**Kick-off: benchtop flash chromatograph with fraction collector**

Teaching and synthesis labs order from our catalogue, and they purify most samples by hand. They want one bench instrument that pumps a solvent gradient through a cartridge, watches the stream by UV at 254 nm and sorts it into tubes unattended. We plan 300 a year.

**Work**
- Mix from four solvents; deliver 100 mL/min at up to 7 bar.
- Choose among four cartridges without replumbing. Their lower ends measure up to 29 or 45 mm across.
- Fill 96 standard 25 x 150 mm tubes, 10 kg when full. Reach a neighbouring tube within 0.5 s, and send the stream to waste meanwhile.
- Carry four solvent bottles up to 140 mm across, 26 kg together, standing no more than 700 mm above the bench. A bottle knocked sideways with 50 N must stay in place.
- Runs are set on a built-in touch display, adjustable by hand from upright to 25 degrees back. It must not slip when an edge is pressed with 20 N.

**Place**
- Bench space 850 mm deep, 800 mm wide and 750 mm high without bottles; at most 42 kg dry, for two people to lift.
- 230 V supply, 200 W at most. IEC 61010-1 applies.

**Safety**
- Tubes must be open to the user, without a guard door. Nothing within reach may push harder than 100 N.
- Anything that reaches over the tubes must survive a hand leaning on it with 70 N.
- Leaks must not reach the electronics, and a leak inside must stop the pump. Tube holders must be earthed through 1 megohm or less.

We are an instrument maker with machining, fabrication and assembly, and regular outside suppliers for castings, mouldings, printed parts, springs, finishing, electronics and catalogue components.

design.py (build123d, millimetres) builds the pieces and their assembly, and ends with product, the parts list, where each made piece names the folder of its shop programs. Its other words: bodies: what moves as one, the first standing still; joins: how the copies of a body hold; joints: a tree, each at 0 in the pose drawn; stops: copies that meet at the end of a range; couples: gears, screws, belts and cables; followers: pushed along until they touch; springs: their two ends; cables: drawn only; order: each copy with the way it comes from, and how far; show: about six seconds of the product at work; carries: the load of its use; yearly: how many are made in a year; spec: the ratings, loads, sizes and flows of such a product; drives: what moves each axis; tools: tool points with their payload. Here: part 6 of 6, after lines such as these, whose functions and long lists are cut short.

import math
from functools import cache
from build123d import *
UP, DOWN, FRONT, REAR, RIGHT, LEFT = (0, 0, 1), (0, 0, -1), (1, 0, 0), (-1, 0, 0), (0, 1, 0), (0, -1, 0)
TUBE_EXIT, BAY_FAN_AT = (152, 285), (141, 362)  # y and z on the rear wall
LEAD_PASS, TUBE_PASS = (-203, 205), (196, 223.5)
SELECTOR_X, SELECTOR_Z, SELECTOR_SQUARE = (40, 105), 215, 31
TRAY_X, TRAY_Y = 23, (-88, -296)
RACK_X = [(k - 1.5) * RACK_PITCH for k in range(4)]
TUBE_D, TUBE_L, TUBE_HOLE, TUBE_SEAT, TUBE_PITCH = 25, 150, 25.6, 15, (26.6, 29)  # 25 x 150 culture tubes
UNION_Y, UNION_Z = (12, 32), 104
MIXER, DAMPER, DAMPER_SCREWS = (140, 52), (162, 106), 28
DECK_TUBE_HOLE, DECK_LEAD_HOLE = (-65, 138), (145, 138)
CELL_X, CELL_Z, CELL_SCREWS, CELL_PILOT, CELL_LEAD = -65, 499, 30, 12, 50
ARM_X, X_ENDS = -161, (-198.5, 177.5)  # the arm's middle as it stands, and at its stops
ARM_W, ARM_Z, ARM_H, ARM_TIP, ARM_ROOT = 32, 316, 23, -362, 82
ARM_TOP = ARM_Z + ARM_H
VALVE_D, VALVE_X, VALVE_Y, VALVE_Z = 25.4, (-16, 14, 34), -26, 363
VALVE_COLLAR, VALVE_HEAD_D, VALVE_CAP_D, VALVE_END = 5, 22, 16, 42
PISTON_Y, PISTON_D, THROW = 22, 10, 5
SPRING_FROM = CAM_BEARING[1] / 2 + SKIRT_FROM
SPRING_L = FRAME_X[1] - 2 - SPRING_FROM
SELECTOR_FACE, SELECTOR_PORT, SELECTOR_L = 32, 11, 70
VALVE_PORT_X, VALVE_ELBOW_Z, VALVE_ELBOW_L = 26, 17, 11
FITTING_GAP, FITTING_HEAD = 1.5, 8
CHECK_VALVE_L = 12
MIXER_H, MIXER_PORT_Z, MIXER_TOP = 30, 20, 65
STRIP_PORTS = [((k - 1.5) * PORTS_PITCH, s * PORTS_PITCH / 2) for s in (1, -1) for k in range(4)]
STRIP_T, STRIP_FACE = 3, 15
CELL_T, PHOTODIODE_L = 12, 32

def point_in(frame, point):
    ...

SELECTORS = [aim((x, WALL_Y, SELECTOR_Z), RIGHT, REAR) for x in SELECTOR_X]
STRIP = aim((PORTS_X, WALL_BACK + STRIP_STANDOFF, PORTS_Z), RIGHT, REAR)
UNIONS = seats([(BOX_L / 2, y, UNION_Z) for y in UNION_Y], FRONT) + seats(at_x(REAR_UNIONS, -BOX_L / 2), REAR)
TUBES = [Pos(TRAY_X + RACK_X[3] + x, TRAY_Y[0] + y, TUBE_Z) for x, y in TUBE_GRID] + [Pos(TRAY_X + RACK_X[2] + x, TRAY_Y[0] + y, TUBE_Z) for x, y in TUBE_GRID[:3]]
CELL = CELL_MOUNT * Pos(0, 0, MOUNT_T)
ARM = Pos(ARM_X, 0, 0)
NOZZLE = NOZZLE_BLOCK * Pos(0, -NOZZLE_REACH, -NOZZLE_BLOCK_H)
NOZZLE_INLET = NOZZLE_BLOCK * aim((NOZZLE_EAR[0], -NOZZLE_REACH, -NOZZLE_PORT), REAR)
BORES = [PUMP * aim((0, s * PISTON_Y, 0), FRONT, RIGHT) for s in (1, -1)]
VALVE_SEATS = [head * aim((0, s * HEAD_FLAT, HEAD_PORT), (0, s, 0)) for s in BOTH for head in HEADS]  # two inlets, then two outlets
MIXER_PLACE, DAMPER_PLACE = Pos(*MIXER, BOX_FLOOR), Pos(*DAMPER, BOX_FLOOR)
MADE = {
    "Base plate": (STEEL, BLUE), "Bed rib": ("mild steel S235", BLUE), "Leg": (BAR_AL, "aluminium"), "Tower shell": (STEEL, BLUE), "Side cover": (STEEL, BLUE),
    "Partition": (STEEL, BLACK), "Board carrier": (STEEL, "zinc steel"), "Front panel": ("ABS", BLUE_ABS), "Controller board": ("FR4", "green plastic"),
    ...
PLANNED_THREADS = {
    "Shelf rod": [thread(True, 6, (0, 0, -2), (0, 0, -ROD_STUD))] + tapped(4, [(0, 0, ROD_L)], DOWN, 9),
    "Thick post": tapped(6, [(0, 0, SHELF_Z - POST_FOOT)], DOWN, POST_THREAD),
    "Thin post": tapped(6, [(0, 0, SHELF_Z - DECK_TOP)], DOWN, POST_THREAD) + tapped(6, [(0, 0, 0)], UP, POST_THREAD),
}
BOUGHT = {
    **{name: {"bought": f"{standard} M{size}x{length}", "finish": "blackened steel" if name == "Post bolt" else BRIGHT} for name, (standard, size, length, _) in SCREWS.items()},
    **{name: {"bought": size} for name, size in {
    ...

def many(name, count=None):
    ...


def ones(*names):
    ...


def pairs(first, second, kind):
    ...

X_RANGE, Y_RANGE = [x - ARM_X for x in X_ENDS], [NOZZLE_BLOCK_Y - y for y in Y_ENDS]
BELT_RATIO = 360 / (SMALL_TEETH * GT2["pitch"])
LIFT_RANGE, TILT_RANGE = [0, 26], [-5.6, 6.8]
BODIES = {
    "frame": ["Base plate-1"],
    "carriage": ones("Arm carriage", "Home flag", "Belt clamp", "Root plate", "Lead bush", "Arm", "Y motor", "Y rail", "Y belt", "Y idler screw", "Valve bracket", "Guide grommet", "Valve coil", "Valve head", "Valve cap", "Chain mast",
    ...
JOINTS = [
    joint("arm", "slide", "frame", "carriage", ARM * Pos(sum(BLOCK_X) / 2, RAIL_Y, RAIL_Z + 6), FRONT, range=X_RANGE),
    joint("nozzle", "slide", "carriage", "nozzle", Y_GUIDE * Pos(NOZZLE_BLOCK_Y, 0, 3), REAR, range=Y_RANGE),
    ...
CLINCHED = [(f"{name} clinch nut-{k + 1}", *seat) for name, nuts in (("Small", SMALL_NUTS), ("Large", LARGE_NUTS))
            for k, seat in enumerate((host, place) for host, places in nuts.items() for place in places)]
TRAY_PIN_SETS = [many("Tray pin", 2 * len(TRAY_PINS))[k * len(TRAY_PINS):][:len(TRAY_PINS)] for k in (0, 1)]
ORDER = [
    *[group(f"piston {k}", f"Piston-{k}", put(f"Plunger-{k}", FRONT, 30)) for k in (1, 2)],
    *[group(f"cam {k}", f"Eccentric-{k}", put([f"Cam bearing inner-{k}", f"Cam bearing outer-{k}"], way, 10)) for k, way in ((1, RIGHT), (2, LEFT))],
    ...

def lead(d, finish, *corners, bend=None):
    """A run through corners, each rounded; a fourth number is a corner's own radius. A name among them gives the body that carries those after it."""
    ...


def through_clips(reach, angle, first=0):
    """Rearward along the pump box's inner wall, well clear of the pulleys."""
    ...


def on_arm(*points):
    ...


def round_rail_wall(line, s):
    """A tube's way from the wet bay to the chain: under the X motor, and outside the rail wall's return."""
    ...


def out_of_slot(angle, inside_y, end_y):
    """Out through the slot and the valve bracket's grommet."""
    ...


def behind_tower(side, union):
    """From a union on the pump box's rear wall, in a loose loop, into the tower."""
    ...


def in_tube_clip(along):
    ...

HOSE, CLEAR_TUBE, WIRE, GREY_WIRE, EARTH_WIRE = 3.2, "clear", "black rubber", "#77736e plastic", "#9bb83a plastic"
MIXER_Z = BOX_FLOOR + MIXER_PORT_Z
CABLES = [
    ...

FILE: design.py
    lead(HOSE, "#d8d060 plastic", point_in(STRIP, (*STRIP_PORTS[0], STRIP_FACE + 7)), (-36.5, 210, 373.5), (-15, 250, 360), (20, 290, 388), (-55, 308, 364), (-120, 290, 388), (-90, 250, 360), (-36.5, 210, 362.5), point_in(STRIP, (*STRIP_PORTS[4], STRIP_FACE + 7)), bend=20),
    lead(HOSE, CLEAR_TUBE, point_in(SELECTORS[0], (0, 0, SELECTOR_FACE + 9)), (SELECTOR_X[0], 159, SELECTOR_Z), (DECK_TUBE_HOLE[0] - 2.5, DECK_TUBE_HOLE[1], 330), (DECK_TUBE_HOLE[0] - 2.5, DECK_TUBE_HOLE[1], 457),
         (CELL_X, 80, 457), point_in(CELL, (0, -28, CELL_T / 2))),
    lead(HOSE, CLEAR_TUBE, point_in(CELL, (0, 28, CELL_T / 2)), (CELL_X, 80, 543), (DECK_TUBE_HOLE[0] + 2.5, DECK_TUBE_HOLE[1], 543), (DECK_TUBE_HOLE[0] + 2.5, DECK_TUBE_HOLE[1], 350),
         (120, 126, 350), (TUBE_PASS[0] - 1.8, 126, 300), *round_rail_wall("eluent", -1), *on_arm((44, 14, 329)), *out_of_slot(90, 9, VALVE_Y), *on_arm((VALVE_PORT_X, VALVE_Y, VALVE_Z - VALVE_HEAD_D / 2 - 11))),
    # 300 of this tube are free beyond the clip. Over the whole stroke they bend to R33 or more, and keep 13 over the tubes' rims and 14 off the deck.
    lead(HOSE, WIRE, "carriage", *on_arm((VALVE_PORT_X - VALVE_ELBOW_L, VALVE_Y, VALVE_Z + VALVE_ELBOW_Z), (-32, VALVE_Y, VALVE_Z + VALVE_ELBOW_Z)), in_tube_clip(-18), (*in_tube_clip(30), 70),
         *[(*corner, 70) for corner in on_arm((-50, -180, 380), (-120, -190, 365), (-115, -145, 315))], "nozzle", (*point_in(NOZZLE_INLET, (0, 0, 25)), 70), point_in(NOZZLE_INLET, (0, 0, FITTING_GAP + FITTING_HEAD))),
    lead(HOSE, CLEAR_TUBE, point_in(MIXER_PLACE, (21, 0, MIXER_PORT_Z)), (176, MIXER[1], MIXER_Z), (165, UNION_Y[0], 70), (165, UNION_Y[0], UNION_Z), point_in(UNIONS[0], (0, 0, -12))),  # relief
    lead(HOSE, CLEAR_TUBE, *behind_tower(1, 3), (170, 154.5, TUBE_EXIT[1]), (TUBE_PASS[0] + 4, 130, 265), *round_rail_wall("waste", 1), *on_arm((45, 10, 325)), *out_of_slot(330, 6, -45),
         *on_arm((66, -45, 335), (66, VALVE_Y, VALVE_Z), (VALVE_END, VALVE_Y, VALVE_Z))),
    lead(HOSE, CLEAR_TUBE, point_in(UNIONS[1], (0, 0, -12)), (155, UNION_Y[1], UNION_Z), *through_clips(2.4, 225), point_in(UNIONS[3], (0, 0, -30)), point_in(UNIONS[3], (0, 0, -12))),
]

product = {
    "name": "Flash chromatograph with fraction collector robot",
    "yearly": 300,
    "pieces": {**{name: {"folder": name.lower().replace(" ", "_"), "material": material, "finish": finish, **({"threads": PLANNED_THREADS[name]} if name in PLANNED_THREADS else {})}
                  for name, (material, finish) in MADE.items()}, **BOUGHT},
    "bodies": BODIES,
    "joins": [
        # TIG; the ends of sump, shelf, drip tray, gutter and pump box are welded all round and leak tested
        *pairs(many("Gutter end", 2), ["Gutter-1"], "weld"), *pairs(ones("Pump box front", "Pump box rear"), ["Pump box-1"], "weld"),
        *pairs(ones("Sump end", "Drain end"), ["Sump-1"], "weld"), *pairs(many("Shelf end", 2), ["Shelf-1"], "weld"), *pairs(many("Drip tray end", 2), ["Drip tray-1"], "weld"),
        *pairs(ones("Sump") + many("Bed pillar", 4), ["Inner bed-1"], "weld"), *pairs(ones("Sump", "Drain boss") + many("Bed pillar", 8)[4:], ["Outer bed-1"], "weld"),
        ["Drain boss-1", "Drain end-1", "weld"], *pairs(many("Rack guide", 8), many("Rack frame", 8), "weld"), *pairs(many("Rack floor", 8), many("Rack frame", 8), "weld"),
        *pairs(many("Plunger", 2), many("Piston", 2), "glue"), ["Lens-1", "Lamp house-1", "glue"], ["Home flag-1", "Arm carriage-1", "glue"], *pairs(many("Partition seal", 2), ["Partition-1"], "glue"),
        ["Keypad-1", "Side cover-1", "glue"], ["Index spot-1", "Cam pulley-1", "glue"], *pairs(many("Buffer", 2), ["Tower shell-1"], "glue"), *pairs(many("Box foot", 8), ["Pump box-1"] * 4 + ["Supply box-1"] * 4, "glue"),
        *pairs(many("Rib plug", 2), many("Bed rib", 2), "press"), *pairs(many("Main bearing outer", 2), ["Pump frame-1"], "press"), *pairs(many("Main bearing inner", 2), ["Camshaft-1"], "press"),
        *pairs(many("Cam bearing inner", 2), many("Eccentric", 2), "press"), *pairs(many("Spring pin", 2), ["Camshaft-1"], "press"), *pairs(many("Spring pin", 2), many("Eccentric", 2), "press"),
        *pairs(many("Crosshead liner", 2), ["Pump frame-1"], "press"), ["Lamp plug-1", "Lamp-1", "press"], ["Lead bush-1", "Root plate-1", "press"],
        ["Nozzle-1", "Nozzle block-1", "press"], *pairs(many("Dowel", 4), ["Arm-1"] * 2 + ["Arm carriage-1"] * 2, "press"),
        *[[pin, tray, "press"] for pins, tray in zip(TRAY_PIN_SETS, many("Tray", 2)) for pin in pins],
        *pairs(many("Screen insert", 4), ["Screen housing-1"], "press"),  # knurled, and melted in
        *[[copy, host, "press"] for copy, host, _ in CLINCHED], *pairs(many("Board standoff", 6), ["Board carrier-1"], "press"), *pairs(ones("Earth stud", "Bonding stud"), ones("Supply box", "Base plate"), "press"),
        *pairs(ones("Power switch", "Data socket"), ["Front panel-1"], "snap"), ["Mains inlet-1", "Supply box-1", "snap"],
        *pairs(many("Tray", 2), ["Sump-1"], "rests"), *pairs(many("Rack frame", 8), ["Tray-1"] * 4 + ["Tray-2"] * 4, "rests"), *pairs(many("Bottle strap", 4), ["Bottle plate-1"], "rests"), *pairs(many("Test tube", len(TUBES)), ["Rack floor-4"] * 12 + ["Rack floor-3"] * 3, "rests"),
        *pairs(many("Ring plate", 3) + ["Narrow ring-2"], ["Deck-1"], "rests"), *pairs(["Narrow ring-1"] + many("Wide ring", 2), many("Ring plate", 3), "rests"),
    ],
    "joints": JOINTS,
    "stops": [{"joint": "arm", "at": at, "between": ["Arm carriage-1", buffer]} for at, buffer in zip(X_RANGE, many("Buffer", 2))]
    + [{"joint": "nozzle", "at": at, "between": ["Y block-1", sleeve]} for at, sleeve in zip(Y_RANGE, many("Stop sleeve", 2))]
    + [{"joint": "screen lift", "at": at, "between": pair} for at, pair in zip(LIFT_RANGE, (["Slot bush-1", "Screen stand-1"], ["Screen housing-1", "Shelf-1"]))],
    "couples": [
        {"follows": "x motor", "drive": "arm", "ratio": BELT_RATIO, "between": ["Belt clamp-1", "Axis pulley-1"], "belt": "X belt-1"},
        {"follows": "x idler", "drive": "x motor", "between": ["Idler-1", "Axis pulley-1"], "belt": "X belt-1"},
        {"follows": "y motor", "drive": "nozzle", "ratio": BELT_RATIO, "between": ["Nozzle block-1", "Axis pulley-2"], "belt": "Y belt-1"},
        {"follows": "y idler", "drive": "y motor", "between": ["Idler-2", "Axis pulley-2"], "belt": "Y belt-1"},
        {"follows": "pump motor", "drive": "pump", "between": ["Pump pulley-1", "Cam pulley-1"], "belt": "Pump belt-1"},
    ],
    "followers": [{"joint": f"piston {k}", "between": [f"Piston-{k}", f"Cam bearing outer-{k}"], "toward": -1} for k in (1, 2)],
    "springs": [{"copy": f"Piston spring-{k + 1}", "from": [f"piston {k + 1}", point_in(bore, (0, 0, SPRING_FROM))], "to": ["frame", point_in(bore, (0, 0, SPRING_FROM + SPRING_L))]} for k, bore in enumerate(BORES)],
    "drives": [
        {"joint": "arm", "by": ["X motor-1", "X motor shaft-1"], "rated": 26, "peak": 60, "speed": 200},
        {"joint": "nozzle", "by": ["Y motor-1", "Y motor shaft-1"], "rated": 14, "peak": 28, "speed": 350},
        {"joint": "pump", "by": ["Pump motor-1", "Pump motor shaft-1"], "rated": 1.5, "peak": 2.6, "speed": 384},
        {"joint": "outlet selector", "by": ["Selector-1", "Selector rotor-1"], "rated": 0.8, "peak": 1.5, "speed": 120},
        {"joint": "inlet selector", "by": ["Selector-2", "Selector rotor-2"], "rated": 0.8, "peak": 1.5, "speed": 120},
        {"joint": "fan", "by": ["Fan-1", "Fan rotor-1"], "rated": 0.002, "peak": 0.004, "speed": 27000},
        {"joint": "bay fan", "by": ["Bay fan-1", "Bay fan rotor-1"], "rated": 0.0005, "peak": 0.001, "speed": 36000},
    ],
    "tools": [{"on": "Nozzle-1", "at": point_in(NOZZLE, (0, 0, -3)), "payload_kg": 0.3}],
    "carries": [{"on": many("Tray", 2), "newtons": 100}, {"on": ["Shelf-1"], "newtons": 260}],
    "cables": CABLES,
    "order": ORDER,
    "show": [
        {"move": {"arm": TRAY_X + RACK_X[3] + TUBE_PITCH[0] - ARM_X, "nozzle": -81.5, "pump": 360}, "seconds": 2},
        {"move": {"nozzle": -81.5 + TUBE_PITCH[1], "pump": 560}, "seconds": 0.6},
        {"move": {"nozzle": -81.5 + 2 * TUBE_PITCH[1], "pump": 760}, "seconds": 0.6},
        {"move": {"nozzle": 213.5, "pump": 1200, "fan": 1440, "bay fan": 1440}, "seconds": 1.4},
        {"move": {"inlet selector": 180, "outlet selector": 180, "arm": 0, "nozzle": 0}, "seconds": 2},
    ],
    "spec": {"grams": 37400, "volts": 230, "watts": 200,
             "work": [{"drive": "pump", "by": "motor", "out": "piston 1", "travel": 2 * THROW, "newtons": 63, "rated": 1500}],  # at the relief valve's 8 bar
             "loads": [{"on": "Arm-1", "newtons": 70, "way": list(DOWN), "at": point_in(ARM, (0, ARM_TIP + 10, ARM_TOP))}],  # a hand that rests on the arm's tip
             "flows": [{"of": "solvent", "bar": 7, "in": point_in(VALVE_SEATS[k], (0, 0, CHECK_VALVE_L)), "out": point_in(VALVE_SEATS[k + 2], (0, 0, CHECK_VALVE_L))} for k in (0, 1)]},
}
